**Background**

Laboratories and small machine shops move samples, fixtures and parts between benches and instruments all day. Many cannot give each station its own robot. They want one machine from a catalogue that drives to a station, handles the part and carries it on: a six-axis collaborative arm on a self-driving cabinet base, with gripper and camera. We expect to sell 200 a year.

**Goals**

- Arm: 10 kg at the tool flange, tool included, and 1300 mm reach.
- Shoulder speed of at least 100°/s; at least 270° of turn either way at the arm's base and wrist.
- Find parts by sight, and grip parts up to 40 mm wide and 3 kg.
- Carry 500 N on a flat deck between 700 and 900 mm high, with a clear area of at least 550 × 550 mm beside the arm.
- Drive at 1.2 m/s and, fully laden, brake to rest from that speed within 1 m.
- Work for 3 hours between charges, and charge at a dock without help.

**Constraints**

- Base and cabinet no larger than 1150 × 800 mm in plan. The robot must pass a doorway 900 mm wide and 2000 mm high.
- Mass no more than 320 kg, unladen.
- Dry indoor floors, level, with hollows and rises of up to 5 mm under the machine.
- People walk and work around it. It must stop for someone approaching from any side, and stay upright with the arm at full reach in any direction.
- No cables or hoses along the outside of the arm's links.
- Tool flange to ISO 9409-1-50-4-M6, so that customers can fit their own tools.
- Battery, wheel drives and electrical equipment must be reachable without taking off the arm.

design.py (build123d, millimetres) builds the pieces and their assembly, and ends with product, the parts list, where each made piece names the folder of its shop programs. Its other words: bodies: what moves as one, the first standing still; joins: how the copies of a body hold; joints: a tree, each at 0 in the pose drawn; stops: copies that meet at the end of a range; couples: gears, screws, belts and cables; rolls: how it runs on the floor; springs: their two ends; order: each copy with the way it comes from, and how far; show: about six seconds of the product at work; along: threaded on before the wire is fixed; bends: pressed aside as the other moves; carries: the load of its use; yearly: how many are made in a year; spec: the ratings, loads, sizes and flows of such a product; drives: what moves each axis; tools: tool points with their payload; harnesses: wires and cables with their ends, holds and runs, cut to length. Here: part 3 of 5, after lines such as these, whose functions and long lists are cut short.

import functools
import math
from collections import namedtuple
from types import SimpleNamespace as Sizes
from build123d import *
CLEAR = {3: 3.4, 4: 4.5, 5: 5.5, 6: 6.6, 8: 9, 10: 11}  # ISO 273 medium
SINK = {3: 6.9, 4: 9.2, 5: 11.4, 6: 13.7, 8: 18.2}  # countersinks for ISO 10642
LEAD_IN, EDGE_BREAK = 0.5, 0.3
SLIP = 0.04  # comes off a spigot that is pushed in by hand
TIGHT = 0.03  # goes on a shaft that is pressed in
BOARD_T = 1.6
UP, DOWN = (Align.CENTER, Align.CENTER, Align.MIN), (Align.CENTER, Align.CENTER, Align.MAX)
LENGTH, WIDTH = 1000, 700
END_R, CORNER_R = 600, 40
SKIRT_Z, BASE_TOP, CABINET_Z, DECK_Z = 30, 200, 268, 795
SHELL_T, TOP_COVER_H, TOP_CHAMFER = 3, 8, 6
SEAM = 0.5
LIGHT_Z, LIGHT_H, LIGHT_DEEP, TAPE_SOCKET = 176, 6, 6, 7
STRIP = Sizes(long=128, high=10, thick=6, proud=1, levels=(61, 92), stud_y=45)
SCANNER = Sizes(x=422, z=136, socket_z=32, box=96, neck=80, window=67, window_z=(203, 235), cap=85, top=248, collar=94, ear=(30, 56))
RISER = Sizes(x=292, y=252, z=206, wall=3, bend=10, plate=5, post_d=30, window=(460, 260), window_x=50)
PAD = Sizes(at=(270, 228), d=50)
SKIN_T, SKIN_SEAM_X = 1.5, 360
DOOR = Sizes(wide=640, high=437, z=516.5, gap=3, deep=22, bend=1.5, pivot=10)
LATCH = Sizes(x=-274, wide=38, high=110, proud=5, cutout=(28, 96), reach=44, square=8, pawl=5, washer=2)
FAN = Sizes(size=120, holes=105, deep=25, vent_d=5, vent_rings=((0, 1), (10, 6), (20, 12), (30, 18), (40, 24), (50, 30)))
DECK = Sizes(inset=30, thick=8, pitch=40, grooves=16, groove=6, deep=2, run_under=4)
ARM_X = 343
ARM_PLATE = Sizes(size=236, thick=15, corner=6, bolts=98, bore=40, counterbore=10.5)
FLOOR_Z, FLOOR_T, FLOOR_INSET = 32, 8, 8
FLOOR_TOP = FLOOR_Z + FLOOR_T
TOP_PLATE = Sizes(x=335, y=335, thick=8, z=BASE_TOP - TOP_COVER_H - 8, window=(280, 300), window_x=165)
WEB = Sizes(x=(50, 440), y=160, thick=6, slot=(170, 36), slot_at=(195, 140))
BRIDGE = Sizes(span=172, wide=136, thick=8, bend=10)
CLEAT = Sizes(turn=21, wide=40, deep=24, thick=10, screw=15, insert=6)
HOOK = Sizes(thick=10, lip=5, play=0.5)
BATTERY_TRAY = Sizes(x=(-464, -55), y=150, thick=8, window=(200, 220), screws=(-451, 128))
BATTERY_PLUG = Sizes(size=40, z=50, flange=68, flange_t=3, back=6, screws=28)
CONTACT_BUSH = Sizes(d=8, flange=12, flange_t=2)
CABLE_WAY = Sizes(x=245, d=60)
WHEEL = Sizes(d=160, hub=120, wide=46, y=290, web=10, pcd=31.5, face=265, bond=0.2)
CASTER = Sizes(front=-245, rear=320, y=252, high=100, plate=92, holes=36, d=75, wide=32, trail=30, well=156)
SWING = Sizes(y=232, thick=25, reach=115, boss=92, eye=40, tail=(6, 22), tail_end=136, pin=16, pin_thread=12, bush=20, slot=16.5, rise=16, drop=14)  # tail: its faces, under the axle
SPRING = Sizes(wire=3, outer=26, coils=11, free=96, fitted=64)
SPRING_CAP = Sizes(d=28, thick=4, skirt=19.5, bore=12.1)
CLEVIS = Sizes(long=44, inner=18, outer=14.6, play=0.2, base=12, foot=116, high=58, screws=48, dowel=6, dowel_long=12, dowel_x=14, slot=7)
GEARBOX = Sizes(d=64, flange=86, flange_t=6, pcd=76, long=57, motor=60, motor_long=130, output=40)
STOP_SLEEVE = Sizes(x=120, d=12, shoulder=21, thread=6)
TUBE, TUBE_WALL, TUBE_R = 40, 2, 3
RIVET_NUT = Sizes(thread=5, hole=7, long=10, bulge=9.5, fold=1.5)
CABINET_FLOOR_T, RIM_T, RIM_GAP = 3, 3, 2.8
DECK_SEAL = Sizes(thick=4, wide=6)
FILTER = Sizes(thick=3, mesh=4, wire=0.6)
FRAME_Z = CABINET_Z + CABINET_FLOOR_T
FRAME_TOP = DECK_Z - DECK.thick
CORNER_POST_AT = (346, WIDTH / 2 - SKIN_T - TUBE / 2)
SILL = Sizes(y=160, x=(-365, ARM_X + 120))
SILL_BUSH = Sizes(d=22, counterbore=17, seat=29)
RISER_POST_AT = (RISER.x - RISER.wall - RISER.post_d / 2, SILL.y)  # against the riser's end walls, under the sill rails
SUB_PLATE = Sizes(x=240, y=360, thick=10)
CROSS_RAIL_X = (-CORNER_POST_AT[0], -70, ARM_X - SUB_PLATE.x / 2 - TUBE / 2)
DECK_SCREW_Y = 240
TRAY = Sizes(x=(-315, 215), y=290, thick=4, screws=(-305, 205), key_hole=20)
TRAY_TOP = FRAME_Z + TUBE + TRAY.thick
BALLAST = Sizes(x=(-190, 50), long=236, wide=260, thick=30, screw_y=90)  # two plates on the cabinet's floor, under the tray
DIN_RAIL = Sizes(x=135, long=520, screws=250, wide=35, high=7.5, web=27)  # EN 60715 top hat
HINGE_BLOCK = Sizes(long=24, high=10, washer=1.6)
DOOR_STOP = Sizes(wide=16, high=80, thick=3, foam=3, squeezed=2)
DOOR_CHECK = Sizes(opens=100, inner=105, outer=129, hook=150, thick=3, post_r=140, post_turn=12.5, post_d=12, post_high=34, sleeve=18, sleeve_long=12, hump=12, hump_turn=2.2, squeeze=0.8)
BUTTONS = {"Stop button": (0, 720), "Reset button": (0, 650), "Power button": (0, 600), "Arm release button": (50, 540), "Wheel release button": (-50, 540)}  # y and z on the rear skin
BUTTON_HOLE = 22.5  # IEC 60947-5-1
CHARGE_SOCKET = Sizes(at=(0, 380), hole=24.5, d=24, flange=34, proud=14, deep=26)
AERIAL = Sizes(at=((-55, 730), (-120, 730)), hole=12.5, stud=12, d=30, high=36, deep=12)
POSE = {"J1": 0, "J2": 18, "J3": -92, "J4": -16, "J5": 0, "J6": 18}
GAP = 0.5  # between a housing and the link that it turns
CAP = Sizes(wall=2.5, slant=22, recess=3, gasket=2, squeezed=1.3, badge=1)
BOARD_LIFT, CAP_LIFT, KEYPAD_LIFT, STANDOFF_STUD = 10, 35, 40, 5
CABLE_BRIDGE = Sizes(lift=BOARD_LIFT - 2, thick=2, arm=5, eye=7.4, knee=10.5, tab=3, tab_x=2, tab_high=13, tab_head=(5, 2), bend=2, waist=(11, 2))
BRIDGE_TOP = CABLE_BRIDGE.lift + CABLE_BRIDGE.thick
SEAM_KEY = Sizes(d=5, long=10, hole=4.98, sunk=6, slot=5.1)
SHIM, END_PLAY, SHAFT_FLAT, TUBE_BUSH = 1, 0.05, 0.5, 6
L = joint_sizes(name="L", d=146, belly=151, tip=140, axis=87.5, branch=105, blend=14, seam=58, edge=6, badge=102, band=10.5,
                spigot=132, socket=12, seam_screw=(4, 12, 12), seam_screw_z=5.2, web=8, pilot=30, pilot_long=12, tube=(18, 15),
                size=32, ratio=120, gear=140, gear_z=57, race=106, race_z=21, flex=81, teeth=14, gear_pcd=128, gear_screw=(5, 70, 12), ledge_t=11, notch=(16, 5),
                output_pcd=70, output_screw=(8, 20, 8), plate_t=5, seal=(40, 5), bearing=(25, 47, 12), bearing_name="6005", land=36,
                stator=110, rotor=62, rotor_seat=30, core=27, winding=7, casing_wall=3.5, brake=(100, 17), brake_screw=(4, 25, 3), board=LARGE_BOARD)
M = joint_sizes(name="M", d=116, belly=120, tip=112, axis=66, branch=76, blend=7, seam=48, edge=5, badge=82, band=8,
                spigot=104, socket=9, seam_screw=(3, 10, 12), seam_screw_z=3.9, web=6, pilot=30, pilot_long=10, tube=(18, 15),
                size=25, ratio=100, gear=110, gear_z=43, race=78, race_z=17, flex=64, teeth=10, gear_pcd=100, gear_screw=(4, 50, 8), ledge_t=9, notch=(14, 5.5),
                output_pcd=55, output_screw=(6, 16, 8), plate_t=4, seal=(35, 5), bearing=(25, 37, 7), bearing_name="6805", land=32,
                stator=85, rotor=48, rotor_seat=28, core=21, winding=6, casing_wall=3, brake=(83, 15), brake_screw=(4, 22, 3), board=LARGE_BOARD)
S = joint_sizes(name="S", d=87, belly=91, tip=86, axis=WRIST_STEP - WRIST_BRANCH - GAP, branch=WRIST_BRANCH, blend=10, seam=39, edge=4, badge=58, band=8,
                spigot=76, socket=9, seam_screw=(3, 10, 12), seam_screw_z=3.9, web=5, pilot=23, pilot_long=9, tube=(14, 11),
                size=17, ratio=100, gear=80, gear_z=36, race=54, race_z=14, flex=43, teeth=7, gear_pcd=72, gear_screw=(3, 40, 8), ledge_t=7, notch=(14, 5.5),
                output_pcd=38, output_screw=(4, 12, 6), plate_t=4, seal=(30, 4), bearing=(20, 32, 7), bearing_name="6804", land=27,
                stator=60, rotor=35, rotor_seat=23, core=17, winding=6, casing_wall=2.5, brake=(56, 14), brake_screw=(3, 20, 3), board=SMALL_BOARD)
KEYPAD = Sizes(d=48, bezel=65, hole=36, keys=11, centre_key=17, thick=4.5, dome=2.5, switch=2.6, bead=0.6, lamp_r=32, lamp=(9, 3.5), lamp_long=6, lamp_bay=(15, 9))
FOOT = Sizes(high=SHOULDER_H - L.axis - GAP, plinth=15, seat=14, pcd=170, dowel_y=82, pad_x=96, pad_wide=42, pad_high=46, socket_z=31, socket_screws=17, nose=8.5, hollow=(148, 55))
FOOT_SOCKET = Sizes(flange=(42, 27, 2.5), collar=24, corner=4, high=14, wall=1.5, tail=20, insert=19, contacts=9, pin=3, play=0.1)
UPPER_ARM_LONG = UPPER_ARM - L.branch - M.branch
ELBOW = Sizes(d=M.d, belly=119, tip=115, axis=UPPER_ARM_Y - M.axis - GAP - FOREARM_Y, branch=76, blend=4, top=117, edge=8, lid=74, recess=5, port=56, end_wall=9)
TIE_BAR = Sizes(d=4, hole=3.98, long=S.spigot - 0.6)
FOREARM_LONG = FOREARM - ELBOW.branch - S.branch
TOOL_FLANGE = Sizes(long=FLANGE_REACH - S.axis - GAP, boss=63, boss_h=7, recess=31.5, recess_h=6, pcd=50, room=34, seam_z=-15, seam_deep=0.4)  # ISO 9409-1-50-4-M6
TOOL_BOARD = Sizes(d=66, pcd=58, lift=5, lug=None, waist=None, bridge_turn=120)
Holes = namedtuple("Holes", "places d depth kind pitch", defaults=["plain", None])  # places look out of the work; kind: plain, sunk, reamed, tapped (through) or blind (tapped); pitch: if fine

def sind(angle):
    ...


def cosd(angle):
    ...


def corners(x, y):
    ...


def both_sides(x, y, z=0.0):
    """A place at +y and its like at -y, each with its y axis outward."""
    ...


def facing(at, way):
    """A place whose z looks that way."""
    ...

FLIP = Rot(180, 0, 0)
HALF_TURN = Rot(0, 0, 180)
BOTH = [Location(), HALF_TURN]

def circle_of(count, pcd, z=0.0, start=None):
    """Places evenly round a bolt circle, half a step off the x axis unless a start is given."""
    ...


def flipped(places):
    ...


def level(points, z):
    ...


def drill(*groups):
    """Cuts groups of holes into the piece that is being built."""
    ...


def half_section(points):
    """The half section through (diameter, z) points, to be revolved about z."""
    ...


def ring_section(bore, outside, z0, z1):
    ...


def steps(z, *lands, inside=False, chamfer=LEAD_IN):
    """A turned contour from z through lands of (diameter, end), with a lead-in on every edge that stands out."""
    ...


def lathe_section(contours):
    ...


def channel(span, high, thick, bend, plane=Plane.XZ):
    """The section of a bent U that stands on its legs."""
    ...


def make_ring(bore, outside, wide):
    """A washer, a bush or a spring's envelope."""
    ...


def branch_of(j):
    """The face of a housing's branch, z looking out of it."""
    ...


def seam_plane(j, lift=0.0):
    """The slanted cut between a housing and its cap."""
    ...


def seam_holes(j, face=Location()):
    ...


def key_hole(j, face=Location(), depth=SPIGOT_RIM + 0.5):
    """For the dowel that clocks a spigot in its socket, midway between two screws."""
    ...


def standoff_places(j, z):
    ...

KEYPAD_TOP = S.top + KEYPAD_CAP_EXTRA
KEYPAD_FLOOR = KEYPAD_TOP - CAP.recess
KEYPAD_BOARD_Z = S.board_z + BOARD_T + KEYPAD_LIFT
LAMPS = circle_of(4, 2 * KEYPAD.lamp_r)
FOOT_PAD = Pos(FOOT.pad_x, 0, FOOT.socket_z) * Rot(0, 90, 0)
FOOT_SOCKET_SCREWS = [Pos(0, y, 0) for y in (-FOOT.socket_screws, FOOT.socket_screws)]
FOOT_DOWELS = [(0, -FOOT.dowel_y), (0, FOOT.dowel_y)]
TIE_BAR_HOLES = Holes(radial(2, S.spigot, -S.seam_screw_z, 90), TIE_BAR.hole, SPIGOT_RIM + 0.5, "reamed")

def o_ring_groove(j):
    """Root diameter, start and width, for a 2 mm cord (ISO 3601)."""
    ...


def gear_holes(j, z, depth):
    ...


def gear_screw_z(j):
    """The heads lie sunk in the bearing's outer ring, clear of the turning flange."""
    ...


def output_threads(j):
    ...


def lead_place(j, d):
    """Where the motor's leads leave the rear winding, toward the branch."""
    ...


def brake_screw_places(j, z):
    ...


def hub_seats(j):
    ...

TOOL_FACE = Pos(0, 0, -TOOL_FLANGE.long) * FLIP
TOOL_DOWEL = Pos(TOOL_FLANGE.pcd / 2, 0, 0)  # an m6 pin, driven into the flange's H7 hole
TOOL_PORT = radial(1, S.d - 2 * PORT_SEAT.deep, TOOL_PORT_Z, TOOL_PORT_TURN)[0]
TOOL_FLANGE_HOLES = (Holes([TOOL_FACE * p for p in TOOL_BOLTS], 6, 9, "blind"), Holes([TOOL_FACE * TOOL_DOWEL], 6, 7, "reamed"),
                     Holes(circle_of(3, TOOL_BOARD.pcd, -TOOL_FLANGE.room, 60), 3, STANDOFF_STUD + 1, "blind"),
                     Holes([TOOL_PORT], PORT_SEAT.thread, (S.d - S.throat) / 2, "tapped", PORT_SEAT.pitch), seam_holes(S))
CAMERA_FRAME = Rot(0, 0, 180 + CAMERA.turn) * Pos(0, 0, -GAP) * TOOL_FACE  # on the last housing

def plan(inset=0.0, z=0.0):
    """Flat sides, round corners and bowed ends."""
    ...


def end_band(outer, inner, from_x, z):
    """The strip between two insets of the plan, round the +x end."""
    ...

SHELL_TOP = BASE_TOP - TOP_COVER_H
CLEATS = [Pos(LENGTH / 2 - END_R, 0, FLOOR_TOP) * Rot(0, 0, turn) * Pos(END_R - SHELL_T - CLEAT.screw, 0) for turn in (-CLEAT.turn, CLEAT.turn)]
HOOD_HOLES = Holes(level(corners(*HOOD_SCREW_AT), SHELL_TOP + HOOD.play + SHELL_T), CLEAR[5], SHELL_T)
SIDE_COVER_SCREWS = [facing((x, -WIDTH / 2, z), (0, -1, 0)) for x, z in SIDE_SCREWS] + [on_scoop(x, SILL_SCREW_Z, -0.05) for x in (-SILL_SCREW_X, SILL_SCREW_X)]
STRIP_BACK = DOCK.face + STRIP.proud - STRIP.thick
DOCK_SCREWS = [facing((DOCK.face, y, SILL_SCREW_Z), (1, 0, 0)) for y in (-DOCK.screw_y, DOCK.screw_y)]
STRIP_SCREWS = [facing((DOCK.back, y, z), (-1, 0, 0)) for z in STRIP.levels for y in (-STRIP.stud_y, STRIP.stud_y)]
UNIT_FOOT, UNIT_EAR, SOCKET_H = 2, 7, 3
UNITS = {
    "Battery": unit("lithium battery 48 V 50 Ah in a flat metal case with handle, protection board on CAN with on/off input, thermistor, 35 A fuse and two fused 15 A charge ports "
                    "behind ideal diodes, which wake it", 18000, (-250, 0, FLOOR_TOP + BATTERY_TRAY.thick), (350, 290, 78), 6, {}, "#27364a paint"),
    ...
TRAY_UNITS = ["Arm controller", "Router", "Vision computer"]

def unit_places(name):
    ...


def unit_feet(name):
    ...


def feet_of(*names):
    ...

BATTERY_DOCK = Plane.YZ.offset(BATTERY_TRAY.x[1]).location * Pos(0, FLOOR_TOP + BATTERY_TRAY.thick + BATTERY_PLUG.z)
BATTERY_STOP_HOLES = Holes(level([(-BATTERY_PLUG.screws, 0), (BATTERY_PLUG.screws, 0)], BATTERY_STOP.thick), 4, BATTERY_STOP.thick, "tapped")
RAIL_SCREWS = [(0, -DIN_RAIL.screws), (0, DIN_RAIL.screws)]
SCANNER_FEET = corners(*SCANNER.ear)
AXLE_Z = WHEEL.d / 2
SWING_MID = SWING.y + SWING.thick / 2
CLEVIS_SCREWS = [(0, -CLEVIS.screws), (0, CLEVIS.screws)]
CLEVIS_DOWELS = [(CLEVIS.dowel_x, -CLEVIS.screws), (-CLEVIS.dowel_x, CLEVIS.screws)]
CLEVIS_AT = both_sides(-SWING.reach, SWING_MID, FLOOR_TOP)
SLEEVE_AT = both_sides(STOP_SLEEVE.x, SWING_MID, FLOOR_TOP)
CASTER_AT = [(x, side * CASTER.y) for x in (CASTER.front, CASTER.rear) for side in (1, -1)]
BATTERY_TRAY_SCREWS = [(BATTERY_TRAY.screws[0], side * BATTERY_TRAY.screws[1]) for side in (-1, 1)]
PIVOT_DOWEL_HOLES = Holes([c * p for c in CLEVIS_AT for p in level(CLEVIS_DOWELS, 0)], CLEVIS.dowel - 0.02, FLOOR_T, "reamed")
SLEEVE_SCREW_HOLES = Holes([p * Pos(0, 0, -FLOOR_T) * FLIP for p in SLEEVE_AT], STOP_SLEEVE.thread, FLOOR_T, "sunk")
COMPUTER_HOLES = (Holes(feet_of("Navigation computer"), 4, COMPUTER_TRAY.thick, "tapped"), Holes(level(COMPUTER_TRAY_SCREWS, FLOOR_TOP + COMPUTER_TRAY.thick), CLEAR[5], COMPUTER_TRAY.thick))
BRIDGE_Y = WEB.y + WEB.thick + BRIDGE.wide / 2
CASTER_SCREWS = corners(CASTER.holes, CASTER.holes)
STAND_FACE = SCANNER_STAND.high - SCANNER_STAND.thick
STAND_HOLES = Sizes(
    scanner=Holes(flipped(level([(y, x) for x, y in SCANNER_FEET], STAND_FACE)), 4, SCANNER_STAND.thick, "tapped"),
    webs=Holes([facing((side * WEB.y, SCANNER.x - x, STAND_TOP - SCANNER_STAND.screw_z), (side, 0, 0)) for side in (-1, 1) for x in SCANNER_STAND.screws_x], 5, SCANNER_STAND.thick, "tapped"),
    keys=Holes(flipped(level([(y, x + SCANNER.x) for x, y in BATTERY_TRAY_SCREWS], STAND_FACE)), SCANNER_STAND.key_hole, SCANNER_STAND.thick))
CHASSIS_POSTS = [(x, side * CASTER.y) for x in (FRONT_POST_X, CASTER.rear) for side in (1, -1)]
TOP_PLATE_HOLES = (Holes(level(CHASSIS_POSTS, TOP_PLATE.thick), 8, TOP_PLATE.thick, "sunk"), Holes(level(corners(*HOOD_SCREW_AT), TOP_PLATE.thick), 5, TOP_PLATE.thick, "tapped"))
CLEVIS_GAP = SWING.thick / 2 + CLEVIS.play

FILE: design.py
CLEVIS_HOLES = Sizes(screws=Holes(level(CLEVIS_SCREWS, CLEVIS.base), CLEAR[8], CLEVIS.base), dowel=Holes(flipped(level(CLEVIS_DOWELS[:1], 0)), CLEVIS.dowel + 0.03, CLEVIS.base, "reamed"),
                     pin=Holes([facing((0, CLEVIS_GAP + CLEVIS.outer, AXLE_Z - FLOOR_TOP), (0, 1, 0))], SWING.pin, CLEVIS.outer + 2, "reamed"),
                     thread=Holes([facing((0, -CLEVIS_GAP, AXLE_Z - FLOOR_TOP), (0, 1, 0))], SWING.pin_thread, CLEVIS.inner, "tapped"))


def dowel_slot():
    """One dowel places a pivot block; the other aims it, in a slot that points at the first."""
    x, y = CLEVIS_DOWELS[1]
    with BuildSketch() as slot:
        with Locations((x, y)):
            SlotOverall(CLEVIS.slot, CLEVIS_HOLES.dowel.d, rotation=math.degrees(math.atan2(y, x)))
    return slot.sketch


def make_pivot_block():
    with BuildPart() as block:
        Box(CLEVIS.long, CLEVIS.foot, CLEVIS.base, align=UP)
        with Locations((0, (CLEVIS.outer - CLEVIS.inner) / 2)):
            Box(CLEVIS.long, 2 * CLEVIS_GAP + CLEVIS.outer + CLEVIS.inner, CLEVIS.high, align=UP)
        with Locations((0, 0, CLEVIS.base)):
            Box(CLEVIS.long, 2 * CLEVIS_GAP, CLEVIS.high, align=UP, mode=Mode.SUBTRACT)
        chamfer(block.edges().filter_by(Axis.X).group_by(Axis.Z)[-1].sort_by(Axis.Y)[1:3], 2 * LEAD_IN)
        extrude(dowel_slot(), CLEVIS.base, mode=Mode.SUBTRACT)
        drill(*vars(CLEVIS_HOLES).values())
    return block.part


PIVOT_SHOULDER = 2 * CLEVIS_GAP + CLEVIS.outer


def make_shoulder_screw(d, shoulder, thread, stud):
    """ISO 7379."""
    with BuildPart() as screw:
        revolve(half_section([(0, -shoulder - stud), *steps(-shoulder - stud, (thread, -shoulder), (d - SLIP, 0), (1.5 * d, 0.7 * d), chamfer=0.2), (0, 0.7 * d)]), Axis.Z)
        with BuildSketch(Plane.XY.offset(0.7 * d)):
            RegularPolygon(d / 4, 6, major_radius=False)
        extrude(amount=-0.4 * d, mode=Mode.SUBTRACT)
    return screw.part


SLEEVE_SHOULDER = AXLE_Z - SWING.tail[1] - SWING.drop - FLOOR_TOP
SPRING_SEAT = AXLE_Z - SWING.tail[0] - FLOOR_TOP
SLEEVE_TOP = SPRING_SEAT + SPRING.fitted
SLEEVE_THREADS = Holes([FLIP], STOP_SLEEVE.thread, 24, "blind"), Holes([Pos(0, 0, SLEEVE_TOP)], STOP_SLEEVE.thread, 14, "blind")


def stop_sleeve_contours():
    s = STOP_SLEEVE
    return steps(0, (s.shoulder, SLEEVE_SHOULDER), (s.d, SLEEVE_TOP), chamfer=0.3), steps(0, (0, SLEEVE_TOP), inside=True)


def make_stop_sleeve():
    """Its shoulder stops the drive wheel's drop, and keeps the spring captive on the arm once the long screw under it is out."""
    with BuildPart() as sleeve:
        revolve(lathe_section(stop_sleeve_contours()), Axis.Z)
        drill(*SLEEVE_THREADS)
    return sleeve.part


def spring_cap_contours():
    c, end, hole = SPRING_CAP, SWING.rise - SPRING.fitted, CLEAR[STOP_SLEEVE.thread]
    return steps(end, (c.skirt, 0), (c.d, c.thick), chamfer=0.3), [(c.bore + 2 * LEAD_IN, end), (c.bore, end + LEAD_IN), (c.bore, 0), (hole, 0), (hole, c.thick)]


def make_spring_cap():
    """Its flange seats the spring; its skirt guides it, and stops the drive wheel's rise."""
    with BuildPart() as cap:
        revolve(lathe_section(spring_cap_contours()), Axis.Z)
    return cap.part


def make_wheel_spring():
    return make_ring(SPRING.outer - 2 * SPRING.wire, SPRING.outer, SPRING.fitted)


MOTOR_SOCKETS = {name: facing((0, -GEARBOX.motor / 2 - SOCKET_H, z), (0, -1, 0)) for name, z in (("motor", -120), ("feedback", -170))}
HUB_FACE = WHEEL.face - SWING.y


def make_gearmotor():
    g = GEARBOX
    with BuildPart() as case:
        revolve(half_section([(0, -g.long), *steps(-g.long, (g.d, -g.flange_t), (g.flange, 0), (g.d - SLIP, SWING.thick + 2)), (g.output + 0.1, SWING.thick + 2), (g.output + 0.1, 5), (0, 5)]), Axis.Z)
        with BuildSketch(Plane.XY.offset(-g.long)):
            RectangleRounded(g.motor, g.motor, 8)
        extrude(amount=-g.motor_long)
        with Locations(*MOTOR_SOCKETS.values()):
            Box(16, 16, SOCKET_H, align=DOWN)
        drill(Holes(circle_of(4, g.pcd, 0, 0), CLEAR[5], g.flange_t))
    return case.part


WHEEL_THREADS = Holes(circle_of(8, WHEEL.pcd, HUB_FACE, 0), 5, 10)  # size 64 flange gearbox: eight M5 on the circle of ISO 9409-1-31.5


def make_gearmotor_output():
    with BuildPart() as flange:
        revolve(half_section([(0, 5), *steps(5, (GEARBOX.output - SLIP, HUB_FACE)), (0, HUB_FACE)]), Axis.Z)
        drill(WHEEL_THREADS)
    return flange.part


TYRE_Z = WHEEL.y - WHEEL.wide / 2 - SWING.y
HUB_HOLES = Holes(circle_of(8, WHEEL.pcd, HUB_FACE + WHEEL.web, 0), CLEAR[5], WHEEL.web)


def wheel_hub_contours():
    end = TYRE_Z + WHEEL.wide
    return (steps(HUB_FACE - 3, (WHEEL.hub + 4, TYRE_Z), (WHEEL.hub - WHEEL.bond, end)),
            steps(HUB_FACE - 3, (GEARBOX.output, HUB_FACE), (20, HUB_FACE + WHEEL.web), (WHEEL.hub - 16, end), inside=True))


def make_wheel_hub():
    with BuildPart() as hub:
        revolve(lathe_section(wheel_hub_contours()), Axis.Z)
        drill(HUB_HOLES)
    return hub.part


def make_tyre():
    with BuildPart() as tyre:
        revolve(ring_section(WHEEL.hub, WHEEL.d, TYRE_Z, TYRE_Z + WHEEL.wide), Axis.Z)
        fillet(tyre.edges().filter_by(GeomType.CIRCLE).group_by(SortBy.RADIUS)[-1], 4)
    return tyre.part


CASTER_PLATE_Z = CASTER.high - 5


def make_caster_plate():
    with BuildPart() as plate:
        with BuildSketch(Plane.XY.offset(CASTER.high)):
            RectangleRounded(CASTER.plate, CASTER.plate, 8)
        extrude(amount=CASTER_PLATE_Z - CASTER.high)
        revolve(half_section([(0, CASTER_PLATE_Z), (36, CASTER_PLATE_Z), (36, CASTER_PLATE_Z - 4), (44, CASTER_PLATE_Z - 4), (44, CASTER_PLATE_Z - 10), (0, CASTER_PLATE_Z - 10)]), Axis.Z)
        drill(Holes(level(corners(CASTER.holes, CASTER.holes), CASTER.high), CLEAR[8], 5))
    return plate.part


def make_caster_fork():
    c, top = CASTER, CASTER_PLATE_Z - 0.5
    with BuildPart() as fork:
        with BuildSketch(Plane.XZ):
            Polygon((-20, top - 12), (c.trail - 11, c.d / 2 - 5), (c.trail + 12, c.d / 2), (22, top - 12), align=None)
            with Locations((c.trail, c.d / 2)):
                Circle(13)
        extrude(amount=c.wide / 2 + 5, both=True)
        Box(4 * c.d, c.wide + 0.4, 4 * c.d, mode=Mode.SUBTRACT)
        revolve(half_section([(0, top - 15), (62, top - 15), (62, top), (36.1, top), (36.1, top - 3.45), (44.1, top - 3.45), (44.1, top - 9.5), (0, top - 9.5)]), Axis.Z)
        with Locations((c.trail, 0, c.d / 2)):
            Cylinder(5, c.wide + 14, rotation=(90, 0, 0))
    return fork.part


def make_caster_wheel():
    with BuildPart() as wheel:
        revolve(ring_section(10.06, CASTER.d, -CASTER.wide / 2, CASTER.wide / 2), Axis.Z)
        fillet(wheel.edges().filter_by(GeomType.CIRCLE).group_by(SortBy.RADIUS)[-1], 4)
    return wheel.part


# ================================================================ cabinet
CROSS_RAIL_LONG = 2 * CORNER_POST_AT[1] - TUBE
TUBES = {  # length, and the places of rivet nuts in the +x wall
    "Corner post": (FRAME_TOP - FRAME_Z, []),
    "Arm post": (FRAME_TOP - SUB_PLATE.thick - FRAME_Z - TUBE, []),
    "Side rail": (2 * CORNER_POST_AT[0] - TUBE, []),
    "Cross rail": (CROSS_RAIL_LONG, [CROSS_RAIL_LONG / 2 + y for y in (-DECK_SCREW_Y, DECK_SCREW_Y)]),
    "Sill rail": (SILL.x[1] - SILL.x[0], [x - SILL.x[0] for x in TRAY.screws]),
}


def tube_holes(name):
    long, nuts = TUBES[name]
    vent = Holes([facing((TUBE / 2, 0, long / 2), (1, 0, 0))], 4, TUBE_WALL)
    rivets = Holes([facing((TUBE / 2, 0, z), (1, 0, 0)) for z in nuts], RIVET_NUT.hole, TUBE_WALL)
    bushes = Holes([facing((TUBE / 2, 0, side * RISER_POST_AT[0] - SILL.x[0]), (1, 0, 0)) for side in (-1, 1)], SILL_BUSH.d, TUBE)
    return [vent] + [rivets] * bool(nuts) + [bushes] * (name == "Sill rail")


def sill_bush_contours():
    b = SILL_BUSH
    return steps(0, (b.d - SLIP, TUBE)), steps(0, (CLEAR[10], b.seat), (b.counterbore, TUBE), inside=True, chamfer=0.3)


def make_sill_bush():
    """Welded into both walls of a sill rail and dressed flush: the frame is bolted through it to a riser post"""
    with BuildPart() as bush:
        revolve(lathe_section(sill_bush_contours()), Axis.Z)
    return bush.part


RIVET_NUT_THREAD = Holes([Location()], RIVET_NUT.thread, RIVET_NUT.long)


def make_rivet_nut():
    """As set: flush with the wall, and folded out behind it."""
    with BuildPart() as nut:
        Cylinder((RIVET_NUT.hole + TIGHT) / 2, RIVET_NUT.long, align=DOWN)
        with Locations((0, 0, -TUBE_WALL)):
            Cylinder(RIVET_NUT.bulge / 2, RIVET_NUT.fold, align=DOWN)
        drill(RIVET_NUT_THREAD)
    return nut.part


def make_frame_tube(name):
    with BuildPart() as tube:
        with BuildSketch():
            RectangleRounded(TUBE, TUBE, TUBE_R)
            RectangleRounded(TUBE - 2 * TUBE_WALL, TUBE - 2 * TUBE_WALL, TUBE_R - TUBE_WALL, mode=Mode.SUBTRACT)
        extrude(amount=TUBES[name][0])
        drill(*tube_holes(name))
    return tube.part


def make_cabinet_floor():
    with BuildPart() as floor:
        with BuildSketch():
            add(plan(SKIN_T))
            with Locations(*corners(*RISER_POST_AT)):
                Circle(CLEAR[10] / 2, mode=Mode.SUBTRACT)
            with Locations(*[(x, y) for x in BALLAST.x for y in (-BALLAST.screw_y, BALLAST.screw_y)]):
                Circle(CLEAR[8] / 2, mode=Mode.SUBTRACT)
            with Locations((CABLE_WAY.x, 0)):
                Circle(CABLE_WAY.d / 2, mode=Mode.SUBTRACT)
        extrude(amount=CABINET_FLOOR_T)
    return floor.part


BALLAST_HOLES = Holes(flipped(level([(0, -BALLAST.screw_y), (0, BALLAST.screw_y)], 0)), 8, 16, "blind")


def make_ballast_plate():
    """Keeps the casters down when the arm stops at full reach; screwed from under the cabinet's floor"""
    with BuildPart() as plate:
        Box(BALLAST.long, BALLAST.wide, BALLAST.thick, align=UP)
        drill(BALLAST_HOLES)
    return plate.part


def make_grommet():
    with BuildPart() as grommet:
        revolve(ring_section(CABLE_WAY.d - 5, CABLE_WAY.d + 6, -2, CABINET_FLOOR_T + 2), Axis.Z)
        revolve(ring_section(CABLE_WAY.d, CABLE_WAY.d + 6, 0, CABINET_FLOOR_T), Axis.Z, mode=Mode.SUBTRACT)
    return grommet.part


PLATE_BOLTS = corners(ARM_PLATE.bolts, ARM_PLATE.bolts)
SUB_PLATE_HOLES = Holes(level(PLATE_BOLTS, SUB_PLATE.thick), 10, SUB_PLATE.thick, "tapped")


def make_sub_plate():
    with BuildPart() as plate:
        with BuildSketch():
            RectangleRounded(SUB_PLATE.x, SUB_PLATE.y, TUBE_R)
            Circle(ARM_PLATE.bore / 2, mode=Mode.SUBTRACT)
        extrude(amount=SUB_PLATE.thick)
        drill(SUB_PLATE_HOLES)
    return plate.part

def make_end_skin():
    with BuildPart() as skin:
        extrude(end_band(0, SKIN_T, SKIN_SEAM_X, CABINET_Z), DECK_Z - CABINET_Z)
    return skin.part


def on_rear_skin(y, z):
    return Pos(LENGTH / 2 - END_R, 0, z) * Rot(0, 0, math.degrees(math.asin(y / END_R))) * Pos(END_R, 0) * Rot(0, 90, 0)


BUTTON_AT = {name: on_rear_skin(*at) for name, at in BUTTONS.items()}
REAR_SKIN_HOLES = [(list(BUTTONS.values()), BUTTON_HOLE), ([CHARGE_SOCKET.at], CHARGE_SOCKET.hole), (AERIAL.at, AERIAL.hole)]


def make_rear_skin():
    with BuildPart() as skin:
        add(make_end_skin())
        drill(*[Holes([on_rear_skin(*at) for at in points], d, 2 * SKIN_T) for points, d in REAR_SKIN_HOLES])
    return skin.part


def make_front_skin():
    """Drawn at the rear, like its twin, with a hole for the second stop button"""
    with BuildPart() as skin:
        add(make_end_skin())
        drill(Holes([on_rear_skin(*BUTTONS["Stop button"])], BUTTON_HOLE, 2 * SKIN_T))
    return skin.part


def make_side_skin():
    with BuildPart() as skin:
        with BuildSketch():
            with Locations((0, CABINET_Z)):
                Rectangle(2 * SKIN_SEAM_X, DECK_Z - CABINET_Z, align=(Align.CENTER, Align.MIN))
            with Locations((0, DOOR.z)):
                RectangleRounded(DOOR.wide + 2 * DOOR.gap, DOOR.high + 2 * DOOR.gap, 1, mode=Mode.SUBTRACT)
        extrude(amount=SKIN_T)
    return skin.part


def make_rim():
    with BuildPart() as rim:
        with BuildSketch():
            add(plan(SKIN_T))
            add(plan(DECK.inset - RIM_GAP), mode=Mode.SUBTRACT)
        extrude(amount=RIM_T)
    return rim.part


GROOVES_Y = [(k - (DECK.grooves - 1) / 2) * DECK.pitch for k in range(DECK.grooves)]
DECK_HOLES = Sizes(screws=Holes(level([(x, y) for x in CROSS_RAIL_X for y in (-DECK_SCREW_Y, DECK_SCREW_Y)], DECK.thick), 5, DECK.thick, "sunk"),
                   bolts=Holes(level([(ARM_X + x, y) for x, y in PLATE_BOLTS], DECK.thick), CLEAR[10], DECK.thick), cable=Holes([Pos(ARM_X, 0, DECK.thick)], ARM_PLATE.bore, DECK.thick))


def groove_end(y):
    """Grooves stop just under the arm plate's edge, so that none leads to its bolts or the cable hole."""
    return ARM_X - ARM_PLATE.size / 2 + DECK.run_under if abs(y) < ARM_PLATE.size / 2 else LENGTH / 2


def make_deck():
    with BuildPart() as deck:
        extrude(plan(DECK.inset), DECK.thick)
        with BuildSketch(Plane.XY.offset(DECK.thick)):
            with Locations(*[(groove_end(y) - LENGTH / 2, y) for y in GROOVES_Y]):
                SlotCenterToCenter(LENGTH, DECK.groove)
        extrude(amount=-DECK.deep, mode=Mode.SUBTRACT)
        drill(*vars(DECK_HOLES).values())
    return deck.part


def make_deck_seal():
    """Stuck round the deck's edge, and squeezed by the rim"""
    with BuildPart() as seal:
        extrude(plan(DECK.inset - DECK_SEAL.thick), DECK_SEAL.wide)
        extrude(plan(DECK.inset), DECK_SEAL.wide, mode=Mode.SUBTRACT)
    return seal.part


ARM_PLATE_HOLES = Sizes(bolts=Holes(level(PLATE_BOLTS, ARM_PLATE.thick), CLEAR[10], ARM_PLATE.thick), heads=Holes(level(PLATE_BOLTS, ARM_PLATE.thick), 18, ARM_PLATE.counterbore),
                        foot=Holes(circle_of(4, FOOT.pcd, ARM_PLATE.thick), 8, ARM_PLATE.thick, "tapped"), dowels=Holes(level(FOOT_DOWELS, ARM_PLATE.thick), 7.98, ARM_PLATE.thick + 1, "reamed"))


def arm_plate_outline():
    with BuildSketch() as outline:
        RectangleRounded(ARM_PLATE.size, ARM_PLATE.size, ARM_PLATE.corner)
        Circle(ARM_PLATE.bore / 2, mode=Mode.SUBTRACT)
    return outline.sketch


def make_arm_plate():
    with BuildPart() as plate:
        extrude(arm_plate_outline(), ARM_PLATE.thick)
        drill(*vars(ARM_PLATE_HOLES).values())
    return plate.part


TRAY_SCREWS = [(x, y) for x in TRAY.screws for y in (-SILL.y, SILL.y)]
TRAY_HOLES = Holes(feet_of(*TRAY_UNITS) + [Pos(DIN_RAIL.x, y, TRAY_TOP) for _, y in RAIL_SCREWS], 4, TRAY.thick, "tapped")


def make_tray():
    with BuildPart() as tray:
        with BuildSketch(Plane.XY.offset(TRAY_TOP - TRAY.thick)):
            with Locations((sum(TRAY.x) / 2, 0)):
                RectangleRounded(TRAY.x[1] - TRAY.x[0], 2 * TRAY.y, 8)
            with Locations(*TRAY_SCREWS):
                Circle(CLEAR[5] / 2, mode=Mode.SUBTRACT)
            with Locations(*[at for at in corners(*RISER_POST_AT) if at[0] < 0]):  # over the cabinet's front screws
                Circle(TRAY.key_hole / 2, mode=Mode.SUBTRACT)
        extrude(amount=TRAY.thick)
        drill(TRAY_HOLES)
    return tray.part


# A door's z runs inward from its face, and its y down.
DOOR_PIVOT_X = DOOR.wide / 2 - DOOR.pivot
DOOR_FLANGES = (DOOR.wide - 2 * (DOOR.bend + SKIN_T), DOOR.high - 2 * (DOOR.bend + SKIN_T) - 2)
DOOR_PIN_HOLE = 6.3
FAN_SCREWS = corners(FAN.holes / 2, FAN.holes / 2)


def door_cutouts():
    with BuildSketch() as cutouts:
        for radius, count in FAN.vent_rings:
            with PolarLocations(radius, count):
                Circle(FAN.vent_d / 2)
        with Locations(*FAN_SCREWS):
            Circle(CLEAR[4] / 2)
        with Locations((LATCH.x, 0)):
            RectangleRounded(*LATCH.cutout, 1)
    return cutouts.sketch


def make_door():
    with BuildPart() as door:
        for span, long, across in ((DOOR.high, DOOR_FLANGES[0], (0, 1, 0)), (DOOR.wide, DOOR_FLANGES[1], (1, 0, 0))):
            plane = Plane(origin=(0, 0, DOOR.deep), x_dir=across, z_dir=Vector(across).cross(Vector(0, 0, -1)))
            extrude(channel(span, DOOR.deep, SKIN_T, DOOR.bend, plane), long / 2, both=True)
        extrude(door_cutouts(), SKIN_T, mode=Mode.SUBTRACT)
        with Locations((DOOR_PIVOT_X, 0, DOOR.pivot)):
            Cylinder(DOOR_PIN_HOLE / 2, DOOR.high, rotation=(90, 0, 0), mode=Mode.SUBTRACT)
    return door.part


HINGE_THREAD = Holes([Location()], 5, HINGE_BLOCK.high, "tapped")


def make_hinge_block():
    with BuildPart() as block:
        with BuildSketch():
            RectangleRounded(HINGE_BLOCK.long, 2 * (DOOR.pivot - SKIN_T), 1)
        extrude(amount=-HINGE_BLOCK.high)
        drill(HINGE_THREAD)
    return block.part


def make_door_stop(thick=DOOR_STOP.thick):
    with BuildPart() as stop:
        with BuildSketch():
            RectangleRounded(DOOR_STOP.wide, DOOR_STOP.high, 1)
        extrude(amount=thick)
    return stop.part


def make_door_buffer():
    """Foam on the stop: it takes up the frame's tolerance, and keeps the pawl from rattling."""
    return make_door_stop(DOOR_STOP.foam)


def check_post_turn(d):
    """Where a post of that diameter stands, about the hinge, to touch the hook of the open door."""
    return DOOR_CHECK.post_turn - math.degrees(math.asin(d / 2 / DOOR_CHECK.post_r))


def make_door_check():
    """A quadrant about the hinge. Above, its hook meets a steel post; below, a hump before the hook snaps past a post's rubber sleeve and holds the door open. x runs toward the latch, y inward."""
    c = DOOR_CHECK
    hook_turn, root = c.opens + c.post_turn, SKIN_T + DOOR.bend - DOOR.pivot
    with BuildPart() as check:
        with BuildSketch():
            Circle(c.outer)
            Circle(c.inner, mode=Mode.SUBTRACT)
            Polygon((0, 0), (0, root), (c.hook, root), (c.hook, 2 * c.hook), (2 * c.hook * cosd(hook_turn + 1), 2 * c.hook * sind(hook_turn + 1)), align=None, mode=Mode.INTERSECT)
            with Locations(Rot(0, 0, hook_turn) * Pos((c.inner - 3 + c.hook) / 2, 10)):
                RectangleRounded(c.hook - c.inner + 3, 20, 2)
            with Locations(Rot(0, 0, c.opens + check_post_turn(c.sleeve) - c.hump_turn) * Pos(c.post_r - (c.sleeve + c.hump) / 2 + c.squeeze, 0)):
                Circle(c.hump / 2)
        extrude(amount=c.thick / 2, both=True)
    return check.part


def make_check_post():
    with BuildPart() as post:
        Cylinder(DOOR_CHECK.post_d / 2, DOOR_CHECK.post_high, align=UP)
    return post.part


def make_latch():
    """Flush case with its lift-up handle and push button."""
    with BuildPart() as latch:
        with BuildSketch():
            RectangleRounded(LATCH.wide, LATCH.high, 4)
        extrude(amount=-LATCH.proud)
        chamfer(latch.edges().group_by(Axis.Z)[0], 1.5)
        with BuildSketch():
            RectangleRounded(*LATCH.cutout, 1.5)
        extrude(amount=DOOR.deep)
        with BuildSketch(Plane.XY.offset(-LATCH.proud)):
            with Locations((0, 13)):
                RectangleRounded(24, 70, 3)
                RectangleRounded(21, 67, 2, mode=Mode.SUBTRACT)
            with Locations((0, -38)):
                Circle(10)
                Circle(8.5, mode=Mode.SUBTRACT)
        extrude(amount=2, mode=Mode.SUBTRACT)
        revolve(half_section([(0, 3.95), (14.1, 3.95), (14.1, 7.05), (12.1, 7.05), (12.1, DOOR.deep), (0, DOOR.deep)]), Axis.Z, mode=Mode.SUBTRACT)
    return latch.part


PAWL_Z = DOOR.deep + DOOR_STOP.squeezed + DOOR_STOP.thick
PAWL_THREAD = Holes([Pos(0, 0, PAWL_Z + LATCH.pawl - 0.5)], 5, 10)


def make_latch_spindle():
    with BuildPart() as spindle:
        revolve(half_section([(0, 4), (14, 4), (14, 7), (12, 7), (12, PAWL_Z), (0, PAWL_Z)]), Axis.Z)
        with Locations((0, 0, PAWL_Z)):
            Box(LATCH.square, LATCH.square, LATCH.pawl - 0.5, align=UP)
        drill(PAWL_THREAD)
    return spindle.part


def make_latch_pawl():
    with BuildPart() as pawl:
        with BuildSketch():
            with Locations((4.5 - LATCH.reach / 2, 0)):
                RectangleRounded(LATCH.reach + 9, 18, 5)
            Rectangle(LATCH.square + 0.2, LATCH.square + 0.2, mode=Mode.SUBTRACT)
        extrude(amount=LATCH.pawl)
    return pawl.part


def make_fan_filter():
    """A frame with a dust screen, whose mesh is drawn coarse"""
    bore = FAN.size - 6
    with BuildPart() as screen:
        with BuildSketch():
            RectangleRounded(FAN.size, FAN.size, 6)
            Circle(bore / 2, mode=Mode.SUBTRACT)
        extrude(amount=FILTER.thick)
        with BuildSketch(Plane.XY.offset(FILTER.thick / 2)):
            with GridLocations(FILTER.mesh, 0, bore // FILTER.mesh - 1, 1):
                Rectangle(FILTER.wire, bore + 2)
        extrude(amount=FILTER.wire)
        drill(Holes(level(FAN_SCREWS, FILTER.thick), CLEAR[4], FILTER.thick))
    return screen.part


FAN_THREADS = Holes(flipped(level(FAN_SCREWS, 0)), 4, FAN.deep)


def make_fan():
    """It blows toward its struts, along z."""
    with BuildPart() as fan:
        with BuildSketch():
            RectangleRounded(FAN.size, FAN.size, 6)
            Circle(FAN.size / 2 - 3, mode=Mode.SUBTRACT)
        extrude(amount=FAN.deep)
        with BuildSketch(Plane.XY.offset(FAN.deep)):
            for turn in (45, -45):
                Rectangle(FAN.size, 5, rotation=turn)
        extrude(amount=-3)
        with Locations((0, 0, 3)):
            Cylinder(21, FAN.deep - 3, align=UP)
        with Locations(*circle_of(7, 73, 12)):
            Box(36, 24, 1.5, rotation=(35, 0, 0))
        drill(FAN_THREADS)
    return fan.part


# ================================================================ where everything stands
def moved(places, z):
    return [p * Pos(0, 0, z) for p in places]


def each(frames, places):
    return [frame * p for frame in frames for p in places]


def spot(place, x=0.0, y=0.0, z=0.0):
    return [round(v, 3) for v in (place * Pos(x, y, z)).position]


def way(place, x=0.0, y=0.0, z=1.0):
    return [round(v, 6) + 0.0 for v in (place * Pos(x, y, z)).position - place.position]


def lying(start, along):
    """A frame tube laid level, its drilled wall up."""
    return Plane(origin=start, x_dir=(0, 0, 1), z_dir=along).location


PLATE_AT = Pos(ARM_X, 0, DECK_Z)
FOOT_AT = PLATE_AT * Pos(0, 0, ARM_PLATE.thick)
OUT_1 = FOOT_AT * Pos(0, 0, FOOT.high + GAP)
HOUSING_1 = OUT_1 * Rot(0, 0, 90 + POSE["J1"])
OUT_2 = HOUSING_1 * branch_of(L) * Pos(0, 0, GAP)
HOUSING_2 = OUT_2 * Rot(0, 0, 180 + POSE["J2"])
UPPER_ARM_AT = HOUSING_2 * branch_of(L)
HOUSING_3 = UPPER_ARM_AT * Pos(0, 0, UPPER_ARM_LONG) * FLIP * branch_of(M).inverse()
OUT_3 = HOUSING_3 * Rot(0, 0, 180 + POSE["J3"])
ELBOW_AT = OUT_3 * Pos(0, 0, -GAP) * FLIP
FOREARM_AT = ELBOW_AT * branch_of(ELBOW)
HOUSING_4 = FOREARM_AT * Pos(0, 0, FOREARM_LONG) * FLIP * branch_of(S).inverse()
OUT_4 = HOUSING_4 * Rot(0, 0, 180 - POSE["J4"])
HOUSING_5 = OUT_4 * Pos(0, 0, -GAP) * branch_of(S).inverse()
OUT_5 = HOUSING_5 * Rot(0, 0, 90 - POSE["J5"])
HOUSING_6 = OUT_5 * Pos(0, 0, -GAP) * branch_of(S).inverse()
OUT_6 = HOUSING_6 * Rot(0, 0, 180 + POSE["J6"])
TOOL_FLANGE_AT = OUT_6 * Pos(0, 0, -GAP)
TOOL = TOOL_FLANGE_AT * TOOL_FACE
CAMERA_AT = HOUSING_6 * CAMERA_FRAME

Joint = namedtuple("Joint", "name size housing output housing_link output_link")
JOINTS = [Joint("J1", L, HOUSING_1, OUT_1, "shoulder", "base"), Joint("J2", L, HOUSING_2, OUT_2, "upper arm", "shoulder"), Joint("J3", M, HOUSING_3, OUT_3, "upper arm", "forearm"),
          Joint("J4", S, HOUSING_4, OUT_4, "forearm", "wrist 1"), Joint("J5", S, HOUSING_5, OUT_5, "wrist 1", "wrist 2"), Joint("J6", S, HOUSING_6, OUT_6, "wrist 2", "hand")]
Seam = namedtuple("Seam", "size face link")
SEAMS = {**{k.name: Seam(k.size, k.output * Pos(0, 0, -GAP), k.output_link) for k in JOINTS},
         "upper arm root": Seam(L, UPPER_ARM_AT, "upper arm"), "upper arm tip": Seam(M, HOUSING_3 * branch_of(M), "upper arm"),
         "forearm root": Seam(S, FOREARM_AT, "forearm"), "forearm tip": Seam(S, HOUSING_4 * branch_of(S), "forearm")}
SIDES = ("right", "left")
AXLES = [turn * Plane(origin=(0, SWING.y, AXLE_Z), x_dir=(1, 0, 0), z_dir=(0, 1, 0)).location for turn in BOTH]
DOORS = [turn * Plane(origin=(0, -WIDTH / 2, DOOR.z), x_dir=(1, 0, 0), z_dir=(0, 1, 0)).location for turn in BOTH]
HINGES = [Pos(DOOR_PIVOT_X, way * (DOOR.high / 2 + HINGE_BLOCK.washer), DOOR.pivot) * Rot(90 * way, 0, 0) for way in (1, -1)]
SWING_ARMS = [Pos(0, y, 0) * AXLES[0] for y in (0, -2 * SWING_MID)]
CASTERS = [Pos(x, y, 0) * Rot(0, 0, 180 * (x > 0)) for x, y in CASTER_AT]  # all trailing inward: the shortest stance
SCANNERS = [turn * Pos(-SCANNER.x, 0, SCANNER.z) for turn in BOTH]

AT, SET, BODIES, SCREWS = {}, {}, {"base": []}, {}


def stand(piece, places, body="base", tag=None):
    """Notes where copies of a piece stand, the body that carries them, and their names under a tag."""
    for place in places if isinstance(places, list) else [places]:
        AT.setdefault(piece, []).append(place)
        copy = f"{piece}-{len(AT[piece])}"
        BODIES.setdefault(body, []).append(copy)
        for key in {piece, tag or piece}:
            SET.setdefault(key, []).append(copy)


def screw(piece, standard, d, length, places, body="base", tag=None):
    SCREWS[piece] = (standard, d, length)
    stand(piece, moved(places, 1.12 * d - SINK[d] / 2) if standard == "ISO10642" else places, body, tag)


# Chassis and running gear
stand("Chassis floor", Location())
stand("Web", each(BOTH, [Pos(0, WEB.y + WEB.thick / 2) * turn * Plane.XZ.location for turn in BOTH[::-1]]))
stand("Caster bridge", [place for x in (CASTER.front, CASTER.rear) for place in both_sides(x, BRIDGE_Y, FLOOR_TOP)])
stand("Chassis post", level(CHASSIS_POSTS, CASTER.high + BRIDGE.thick))
stand("Battery stop", BATTERY_DOCK)
stand("Scanner stand", [s * Pos(0, 0, STAND_FACE) * Rot(0, 0, 90) * FLIP for s in SCANNERS])
screw("Stand screw", "ISO4762", 5, 12, each(AT["Scanner stand"], moved(STAND_HOLES.webs.places, WEB.thick)))
stand("Side frame", each(BOTH, [Plane.XZ.offset(WIDTH / 2 - FLOOR_INSET).location]))
for n, caster in enumerate(CASTERS, 1):
    stand("Caster plate", caster)
    stand("Caster fork", caster, f"caster fork {n}")
    stand("Caster wheel", Pos(spot(caster, CASTER.trail, 0, CASTER.d / 2)) * Rot(-90, 0, 0), f"caster wheel {n}")
    screw("Caster screw", "ISO4762", 8, 14, flipped(each([caster], level(CASTER_SCREWS, CASTER_PLATE_Z))))
stand("Pivot block", CLEVIS_AT)
stand("Pivot dowel", moved(PIVOT_DOWEL_HOLES.places, -FLOOR_T))
screw("Pivot block screw", "ISO4762", 8, 20, each(CLEVIS_AT, CLEVIS_HOLES.screws.places))
stand("Pivot screw", each(CLEVIS_AT, CLEVIS_HOLES.pin.places))
stand("Stop sleeve", SLEEVE_AT)
screw("Sleeve screw", "ISO10642", STOP_SLEEVE.thread, 30, SLEEVE_SCREW_HOLES.places)
stand("Wheel spring", moved(SLEEVE_AT, SPRING_SEAT))
stand("Spring cap", moved(SLEEVE_AT, SLEEVE_TOP))
screw("Stop screw", "ISO7380", STOP_SLEEVE.thread, 16, moved(SLEEVE_AT, SLEEVE_TOP + SPRING_CAP.thick))
for side, axle, arm in zip(SIDES, AXLES, SWING_ARMS):
    stand("Swing arm", arm, f"{side} swing arm")
    stand("Pivot bush", arm * Pos(-SWING.reach, 0), f"{side} swing arm")
    stand("Wheel gearmotor", axle, f"{side} swing arm")
    screw("Gearmotor screw", "ISO4762", 5, 16, each([axle], flipped(circle_of(4, GEARBOX.pcd, -GEARBOX.flange_t, 0))), f"{side} swing arm", (side, "Gearmotor screw"))
    for piece in ("Gearmotor output", "Wheel hub", "Tyre"):
        stand(piece, axle, f"{side} wheel")
    screw("Wheel screw", "ISO4762", 5, 16, each([axle], HUB_HOLES.places), f"{side} wheel", (side, "Wheel screw"))

# Electrics of base and cabinet
for name in UNITS:
    stand(name, unit_places(name))
stand("Battery tray", Location())
stand("Battery plug", BATTERY_DOCK)
screw("Unit screw", "ISO4762", 4, 8, each([BATTERY_DOCK], moved(BATTERY_STOP_HOLES.places, BATTERY_PLUG.flange_t)), tag="plug screws")
screw("Battery tray screw", "ISO4762", 8, 16, level(BATTERY_TRAY_SCREWS, FLOOR_TOP + BATTERY_TRAY.thick))
screw("Battery screw", "ISO4762", 6, 8, moved(feet_of("Battery"), UNIT_FOOT))
stand("Computer tray", Location())
screw("Unit screw", "ISO4762", 4, 8, moved(feet_of("Navigation computer"), UNIT_FOOT), tag="computer screws")
screw("Computer tray screw", "ISO4762", 5, 16, COMPUTER_HOLES[1].places)
for side, driver in zip((-1, 1), unit_places("Wheel driver")):
    screw("Unit screw", "ISO4762", 4, 8, moved(each([driver], unit_feet("Wheel driver")), UNIT_FOOT), tag=(side, "driver screws"))
screw("Unit screw", "ISO4762", 4, 8, moved(each(SCANNERS, level(SCANNER_FEET, 0)), UNIT_FOOT), tag="scanner screws")
screw("Unit screw", "ISO4762", 4, 8, moved(feet_of(*TRAY_UNITS), UNIT_FOOT), tag="tray units")
stand("DIN rail", Pos(DIN_RAIL.x, 0, TRAY_TOP))
screw("Unit screw", "ISO4762", 4, 8, each(AT["DIN rail"], level(RAIL_SCREWS, 1)), tag="rail screws")
stand("Scanner", SCANNERS)
stand("Scanner window", SCANNERS)
stand("Charging panel", HALF_TURN)
stand("Charging strip", [HALF_TURN * Plane.YZ.offset(STRIP_BACK).location * Pos(0, z) for z in STRIP.levels])
stand("Contact bush", each([HALF_TURN], STRIP_SCREWS))
screw("Strip screw", "ISO4762", 4, 10, moved(AT["Contact bush"], CONTACT_BUSH.flange_t))
screw("Panel screw", "ISO10642", 4, 16, each([HALF_TURN], DOCK_SCREWS))
for name, place in BUTTON_AT.items():
    stand(name, place)
stand("Stop button", HALF_TURN * BUTTON_AT["Stop button"])  # the second, on the front skin
stand("Charge socket", on_rear_skin(*CHARGE_SOCKET.at))
stand("Aerial", [on_rear_skin(*at) for at in AERIAL.at])

# Covers of the base, and the riser
stand("Top plate", Pos(0, 0, TOP_PLATE.z))
screw("Top plate screw", "ISO10642", 8, 20, each(AT["Top plate"], TOP_PLATE_HOLES[0].places))
stand("Riser pad", level(corners(*PAD.at), SHELL_TOP))
stand("Top cover", Location())
stand("Front shell", HALF_TURN)
stand("Rear shell", Location())
stand("Shell cleat", each(BOTH[::-1], CLEATS))
stand("Insert", moved(AT["Shell cleat"], CLEAT.thick))
screw("Shell screw", "ISO7380", 5, 16, flipped(moved(AT["Shell cleat"], -FLOOR_T)))
stand("Shell hook", [Pos(x, 0) * turn * Plane.YZ.location * Pos(SHELL_T - WIDTH / 2, TOP_PLATE.z) for x in (-HOOK.thick, HOOK.thick) for turn in BOTH])
stand("Light guide", HALF_TURN * Pos(0, 0, LIGHT_Z))
stand("LED tape", HALF_TURN * Pos(0, 0, LIGHT_Z))
stand("Scanner collar", moved(SCANNERS, BASE_TOP - SCANNER.z))
screw("Hood screw", "ISO7380", 5, 10, each(AT["Top cover"], HOOD_HOLES.places))
stand("Side cover", BOTH)
screw("Side cover screw", "ISO7380", 5, 10, each(BOTH, SIDE_COVER_SCREWS))
stand("Riser plate", Pos(0, 0, RISER.z))
stand("Riser wall", each(BOTH, [Pos(0, 0, (RISER.z + CABINET_Z) / 2) * Rot(90, 0, 0)]))
stand("Riser post", level(corners(*RISER_POST_AT), RISER.z + RISER.plate))
screw("Riser screw", "ISO4762", 10, 20, level(corners(*PAD.at), RISER.z + RISER.plate))

# Cabinet
stand("Cabinet floor", Pos(0, 0, CABINET_Z))
stand("Grommet", Pos(CABLE_WAY.x, 0, CABINET_Z))
stand("Ballast plate", level([(x, 0) for x in BALLAST.x], FRAME_Z))
screw("Ballast screw", "ISO4762", 8, 16, each(AT["Ballast plate"], moved(BALLAST_HOLES.places, CABINET_FLOOR_T)))
stand("Sill bush", level(corners(*RISER_POST_AT), FRAME_Z))
screw("Cabinet screw", "ISO4762", 10, 50, moved(AT["Sill bush"], SILL_BUSH.seat))
stand("Sill rail", [lying((SILL.x[0], y, FRAME_Z + TUBE / 2), (1, 0, 0)) for y in (-SILL.y, SILL.y)])
stand("Corner post", level(corners(*CORNER_POST_AT), FRAME_Z))
stand("Arm post", each([Pos(ARM_X, 0)], level(corners((SUB_PLATE.x - TUBE) / 2, SILL.y), FRAME_Z + TUBE)))
stand("Side rail", each(BOTH, [lying((TUBE / 2 - CORNER_POST_AT[0], -CORNER_POST_AT[1], FRAME_TOP - TUBE / 2), (1, 0, 0))]))
stand("Cross rail", [lying((x, -CROSS_RAIL_LONG / 2, FRAME_TOP - TUBE / 2), (0, 1, 0)) for x in CROSS_RAIL_X])
for rail in ("Sill rail", "Cross rail"):
    stand("Rivet nut", each(AT[rail], tube_holes(rail)[1].places), tag=(rail, "Rivet nut"))
stand("Sub plate", Pos(ARM_X, 0, FRAME_TOP - SUB_PLATE.thick))
stand("Side skin", each(BOTH, [Plane.XZ.offset(WIDTH / 2 - SKIN_T).location]))
stand("Front skin", HALF_TURN)
stand("Rear skin", Location())
stand("Rim", Pos(0, 0, DECK_Z - SEAM - RIM_T))  # clear of the arm plate
stand("Tray", Location())
screw("Tray screw", "ISO4762", 5, 16, level(TRAY_SCREWS, TRAY_TOP))
stand("Deck", Pos(0, 0, FRAME_TOP))
stand("Deck seal", Pos(0, 0, DECK_Z - SEAM - DECK_SEAL.wide))
screw("Deck screw", "ISO10642", 5, 20, each(AT["Deck"], DECK_HOLES.screws.places))
stand("Arm plate", PLATE_AT)
screw("Arm plate screw", "ISO4762", 10, 25, each([PLATE_AT], moved(ARM_PLATE_HOLES.heads.places, -ARM_PLATE.counterbore)))
stand("Hinge block", each(DOORS, HINGES))
stand("Hinge washer", each(DOORS, HINGES))
stand("Hinge screw", moved(each(DOORS, HINGES), 4))
stand("Door stop", each(DOORS, [Pos((TUBE + DOOR_STOP.wide) / 2 - CORNER_POST_AT[0], 0, DOOR.deep + DOOR_STOP.squeezed)]))
stand("Door buffer", moved(AT["Door stop"], -DOOR_STOP.foam))
for n, door in enumerate(DOORS, 1):
    pivot = door * Plane(origin=(DOOR_PIVOT_X, 0, DOOR.pivot), x_dir=(-1, 0, 0), z_dir=(0, 1, 0)).location
    lower, upper = (pivot * Rot(0, 0, check_post_turn(d)) * Pos(DOOR_CHECK.post_r, 0, DOOR.z) for d in (DOOR_CHECK.sleeve, DOOR_CHECK.post_d))
    stand("Check post", [lower * Pos(0, 0, -FRAME_Z) * FLIP, upper * Pos(0, 0, TUBE - FRAME_TOP)])
    stand("Check sleeve", AT["Check post"][-2] * Pos(0, 0, DOOR_CHECK.post_high - DOOR_CHECK.sleeve_long))
    stand("Door", door, f"door {n}")
    stand("Door check", [pivot * Pos(0, 0, side * (DOOR.high / 2 - SKIN_T - DOOR_CHECK.thick / 2)) for side in (1, -1)], f"door {n}", (n, "Door check"))
    stand("Latch", door * Pos(LATCH.x, 0), f"door {n}")
    stand("Latch spindle", door * Pos(LATCH.x, 0), f"pawl {n}")
    stand("Latch pawl", door * Pos(LATCH.x, 0, PAWL_Z), f"pawl {n}")
    stand("Pawl washer", door * Pos(LATCH.x, 0, PAWL_Z + LATCH.pawl), f"pawl {n}")
    screw("Pawl screw", "ISO4762", 5, 10, door * Pos(LATCH.x, 0, PAWL_Z + LATCH.pawl + LATCH.washer), f"pawl {n}")
    stand("Fan filter", door * Pos(0, 0, SKIN_T), f"door {n}")
    stand("Fan", door * Pos(0, 0, SKIN_T + FILTER.thick) * (Location() if n == 1 else Pos(0, 0, FAN.deep) * FLIP), f"door {n}")  # in at one door, across the tray, out at the other
    screw("Fan screw", "ISO7380", 4, 12, each([door], FAN_THREADS.places), f"door {n}", (n, "Fan screw"))

# Arm
stand("Foot dowel", each([FOOT_AT], level(FOOT_DOWELS, -12)))
stand("Foot", FOOT_AT)
screw("Foot screw", "ISO4762", 8, 25, each([FOOT_AT], circle_of(4, FOOT.pcd, FOOT.seat)))
for piece in ("Foot socket", "Socket cover", "Socket lever"):
    stand(piece, FOOT_AT * FOOT_PAD, tag="foot connector")
screw("Socket screw", "ISO4762", 3, 8, each(AT["Foot socket"], moved(FOOT_SOCKET_SCREWS, FOOT_SOCKET.flange[2])))
stand("Upper arm", UPPER_ARM_AT, "upper arm")
stand("Elbow", ELBOW_AT, "forearm")
stand("Elbow lid", ELBOW_AT * Pos(0, 0, ELBOW.top - ELBOW.recess), "forearm")
stand("Forearm", FOREARM_AT, "forearm")
stand("Tie bar", FOREARM_AT * TIE_BAR_HOLES.places[0] * Pos(0, 0, (TIE_BAR.long - S.spigot) / 2), "forearm")

for k in JOINTS:
    j, rotor, board_top = k.size, f"{k.name} rotor", k.size.board_z + BOARD_T
    bearings = [k.housing * Pos(0, 0, z) for z in (j.bearing_z, j.rear_bearing_z)]
    for piece, size, places, body in [
            *[(p, j.name, k.housing, k.housing_link) for p in ("Housing", "Motor casing", "Stator", "Front plate", "Output bearing outer", "Circular spline", "Brake")],
            *[(p, j.name, k.output, k.output_link) for p in ("Output flange", "Cable tube", "Output bearing inner", "Flexspline")],
            *[(p, j.name, k.housing, rotor) for p in ("Input shaft", "Rotor", "Wave generator", "Brake disc")],
            ("Bearing inner", j.name, bearings, rotor), ("Bearing outer", j.name, bearings, k.housing_link),
            ("Bearing shim", j.name, bearings[1] * Pos(0, 0, j.bearing[2] + END_PLAY), k.housing_link),
            ("Tube bush", j.board.name, k.housing * Pos(0, 0, hub_seats(j)[1][1] - TUBE_BUSH), rotor),
            ("Shaft seal", j.name, k.housing * Pos(0, 0, j.gear_z), k.housing_link),
            ("O ring", j.board.name, k.output * Pos(0, 0, o_ring_groove(j)[1] + o_ring_groove(j)[2] / 2), k.output_link),
            ("Motor encoder ring", j.board.name, k.housing * Pos(0, 0, j.brake_end), rotor),
            ("Output encoder ring", j.board.name, k.output * Pos(0, 0, j.brake_end), k.output_link),
            ("Drive board", j.board.name, k.housing * Pos(0, 0, j.board_z), k.housing_link),
            ("Cable bridge", j.board.name, k.housing * Pos(0, 0, board_top + CABLE_BRIDGE.lift), k.housing_link),
            ("Cap gasket", j.name, k.housing * seam_plane(j).location, k.housing_link)]:
        stand("End housing" if (k.name, piece) == ("J6", "Housing") else f"{piece} {size}", places, body, (k.name, piece))
    stand("Lead grommet", k.housing * lead_place(j, j.casing - 0.2) * FLIP, k.housing_link, (k.name, "Lead grommet"))
    screw(f"Gear screw {j.name}", "ISO4762", *j.gear_screw[:2], each([k.housing], gear_holes(j, gear_screw_z(j), 0).places), k.housing_link, (k.name, "Gear screw"))
    screw(f"Output screw {j.name}", "ISO4762", *j.output_screw[:2], each([k.output], moved(output_threads(j).places, j.web)), k.output_link, (k.name, "Output screw"))
    screw(f"Brake screw {j.name}", "ISO4762", *j.brake_screw[:2], each([k.housing], brake_screw_places(j, j.brake_end)), k.housing_link, (k.name, "Brake screw"))
    stand("Board standoff", each([k.housing], standoff_places(j, j.brake_end)), k.housing_link, (k.name, "Board standoff"))
    for piece, place in zip(("Bridge standoff", "Board standoff", "Bridge standoff"), standoff_places(j, board_top)):
        stand(piece, k.housing * place, k.housing_link, (k.name, "Bridge standoff"))
    stand("Keypad standoff" if k.name == "J6" else "Cap standoff", each([k.housing], standoff_places(j, board_top + BRIDGE_TOP)), k.housing_link, (k.name, "Cap standoff"))
    if k.name != "J6":
        stand(f"Cap {j.name}", k.housing, k.housing_link, (k.name, "Cap"))
        screw("Cap screw", "ISO10642", 3, 8, each([k.housing], standoff_places(j, j.top - CAP.recess)), k.housing_link, (k.name, "Cap screw"))
        stand(f"Badge {j.name}", k.housing * Pos(0, 0, j.top - CAP.recess), k.housing_link, (k.name, "Badge"))
for name, seam in SEAMS.items():
    stand(f"Seam band {seam.size.name}", seam.face, seam.link, (name, "Seam band"))
    stand("Seam key", moved(key_hole(seam.size, seam.face).places, -SEAM_KEY.sunk), seam.link, (name, "Seam key"))
    screw(f"Seam screw {'L' if seam.size is L else 'S'}", "ISO10642", *seam.size.seam_screw[:2], seam_holes(seam.size, seam.face).places, seam.link, (name, "Seam screw"))
stand("Keypad board", HOUSING_6 * Pos(0, 0, KEYPAD_BOARD_Z), "wrist 2")
stand("Keypad cap", HOUSING_6, "wrist 2")
screw("Keypad screw", "ISO10642", 3, 12, each([HOUSING_6], standoff_places(S, KEYPAD_FLOOR)), "wrist 2")
stand("Keypad", HOUSING_6 * Pos(0, 0, KEYPAD_FLOOR), "wrist 2")
stand("Bezel", HOUSING_6 * Pos(0, 0, KEYPAD_FLOOR), "wrist 2")
stand("Lamp lens", each([HOUSING_6], moved(LAMPS, KEYPAD_TOP - KEYPAD.lamp_long)), "wrist 2")

# Tool
stand("Tool flange", TOOL_FLANGE_AT, "hand")
stand("Tool port", TOOL_FLANGE_AT * TOOL_PORT, "hand")
stand("Tool standoff", each([TOOL_FLANGE_AT], TOOL_FLANGE_HOLES[2].places), "hand")
stand("Tool board", TOOL_FLANGE_AT * Pos(0, 0, TOOL_BOARD.lift - TOOL_FLANGE.room), "hand")
TOOL_BOARD_SEATS = moved(AT["Tool standoff"], TOOL_BOARD.lift + BOARD_T)
stand("Board standoff", TOOL_BOARD_SEATS[:2], "hand", "tool bridge standoffs")
stand("Tool bridge", AT["Tool board"][0] * Pos(0, 0, BOARD_T + BOARD_LIFT) * Rot(0, 0, TOOL_BOARD.bridge_turn), "hand")
screw("Tool board screw", "ISO4762", 3, 5, moved(TOOL_BOARD_SEATS[:2], BOARD_LIFT + CABLE_BRIDGE.thick) + TOOL_BOARD_SEATS[2:], "hand")
stand("Tool dowel", TOOL * TOOL_DOWEL * Pos(0, 0, -6), "hand")
for piece in ("Adapter", "Gripper"):
    stand(piece, TOOL, "hand")
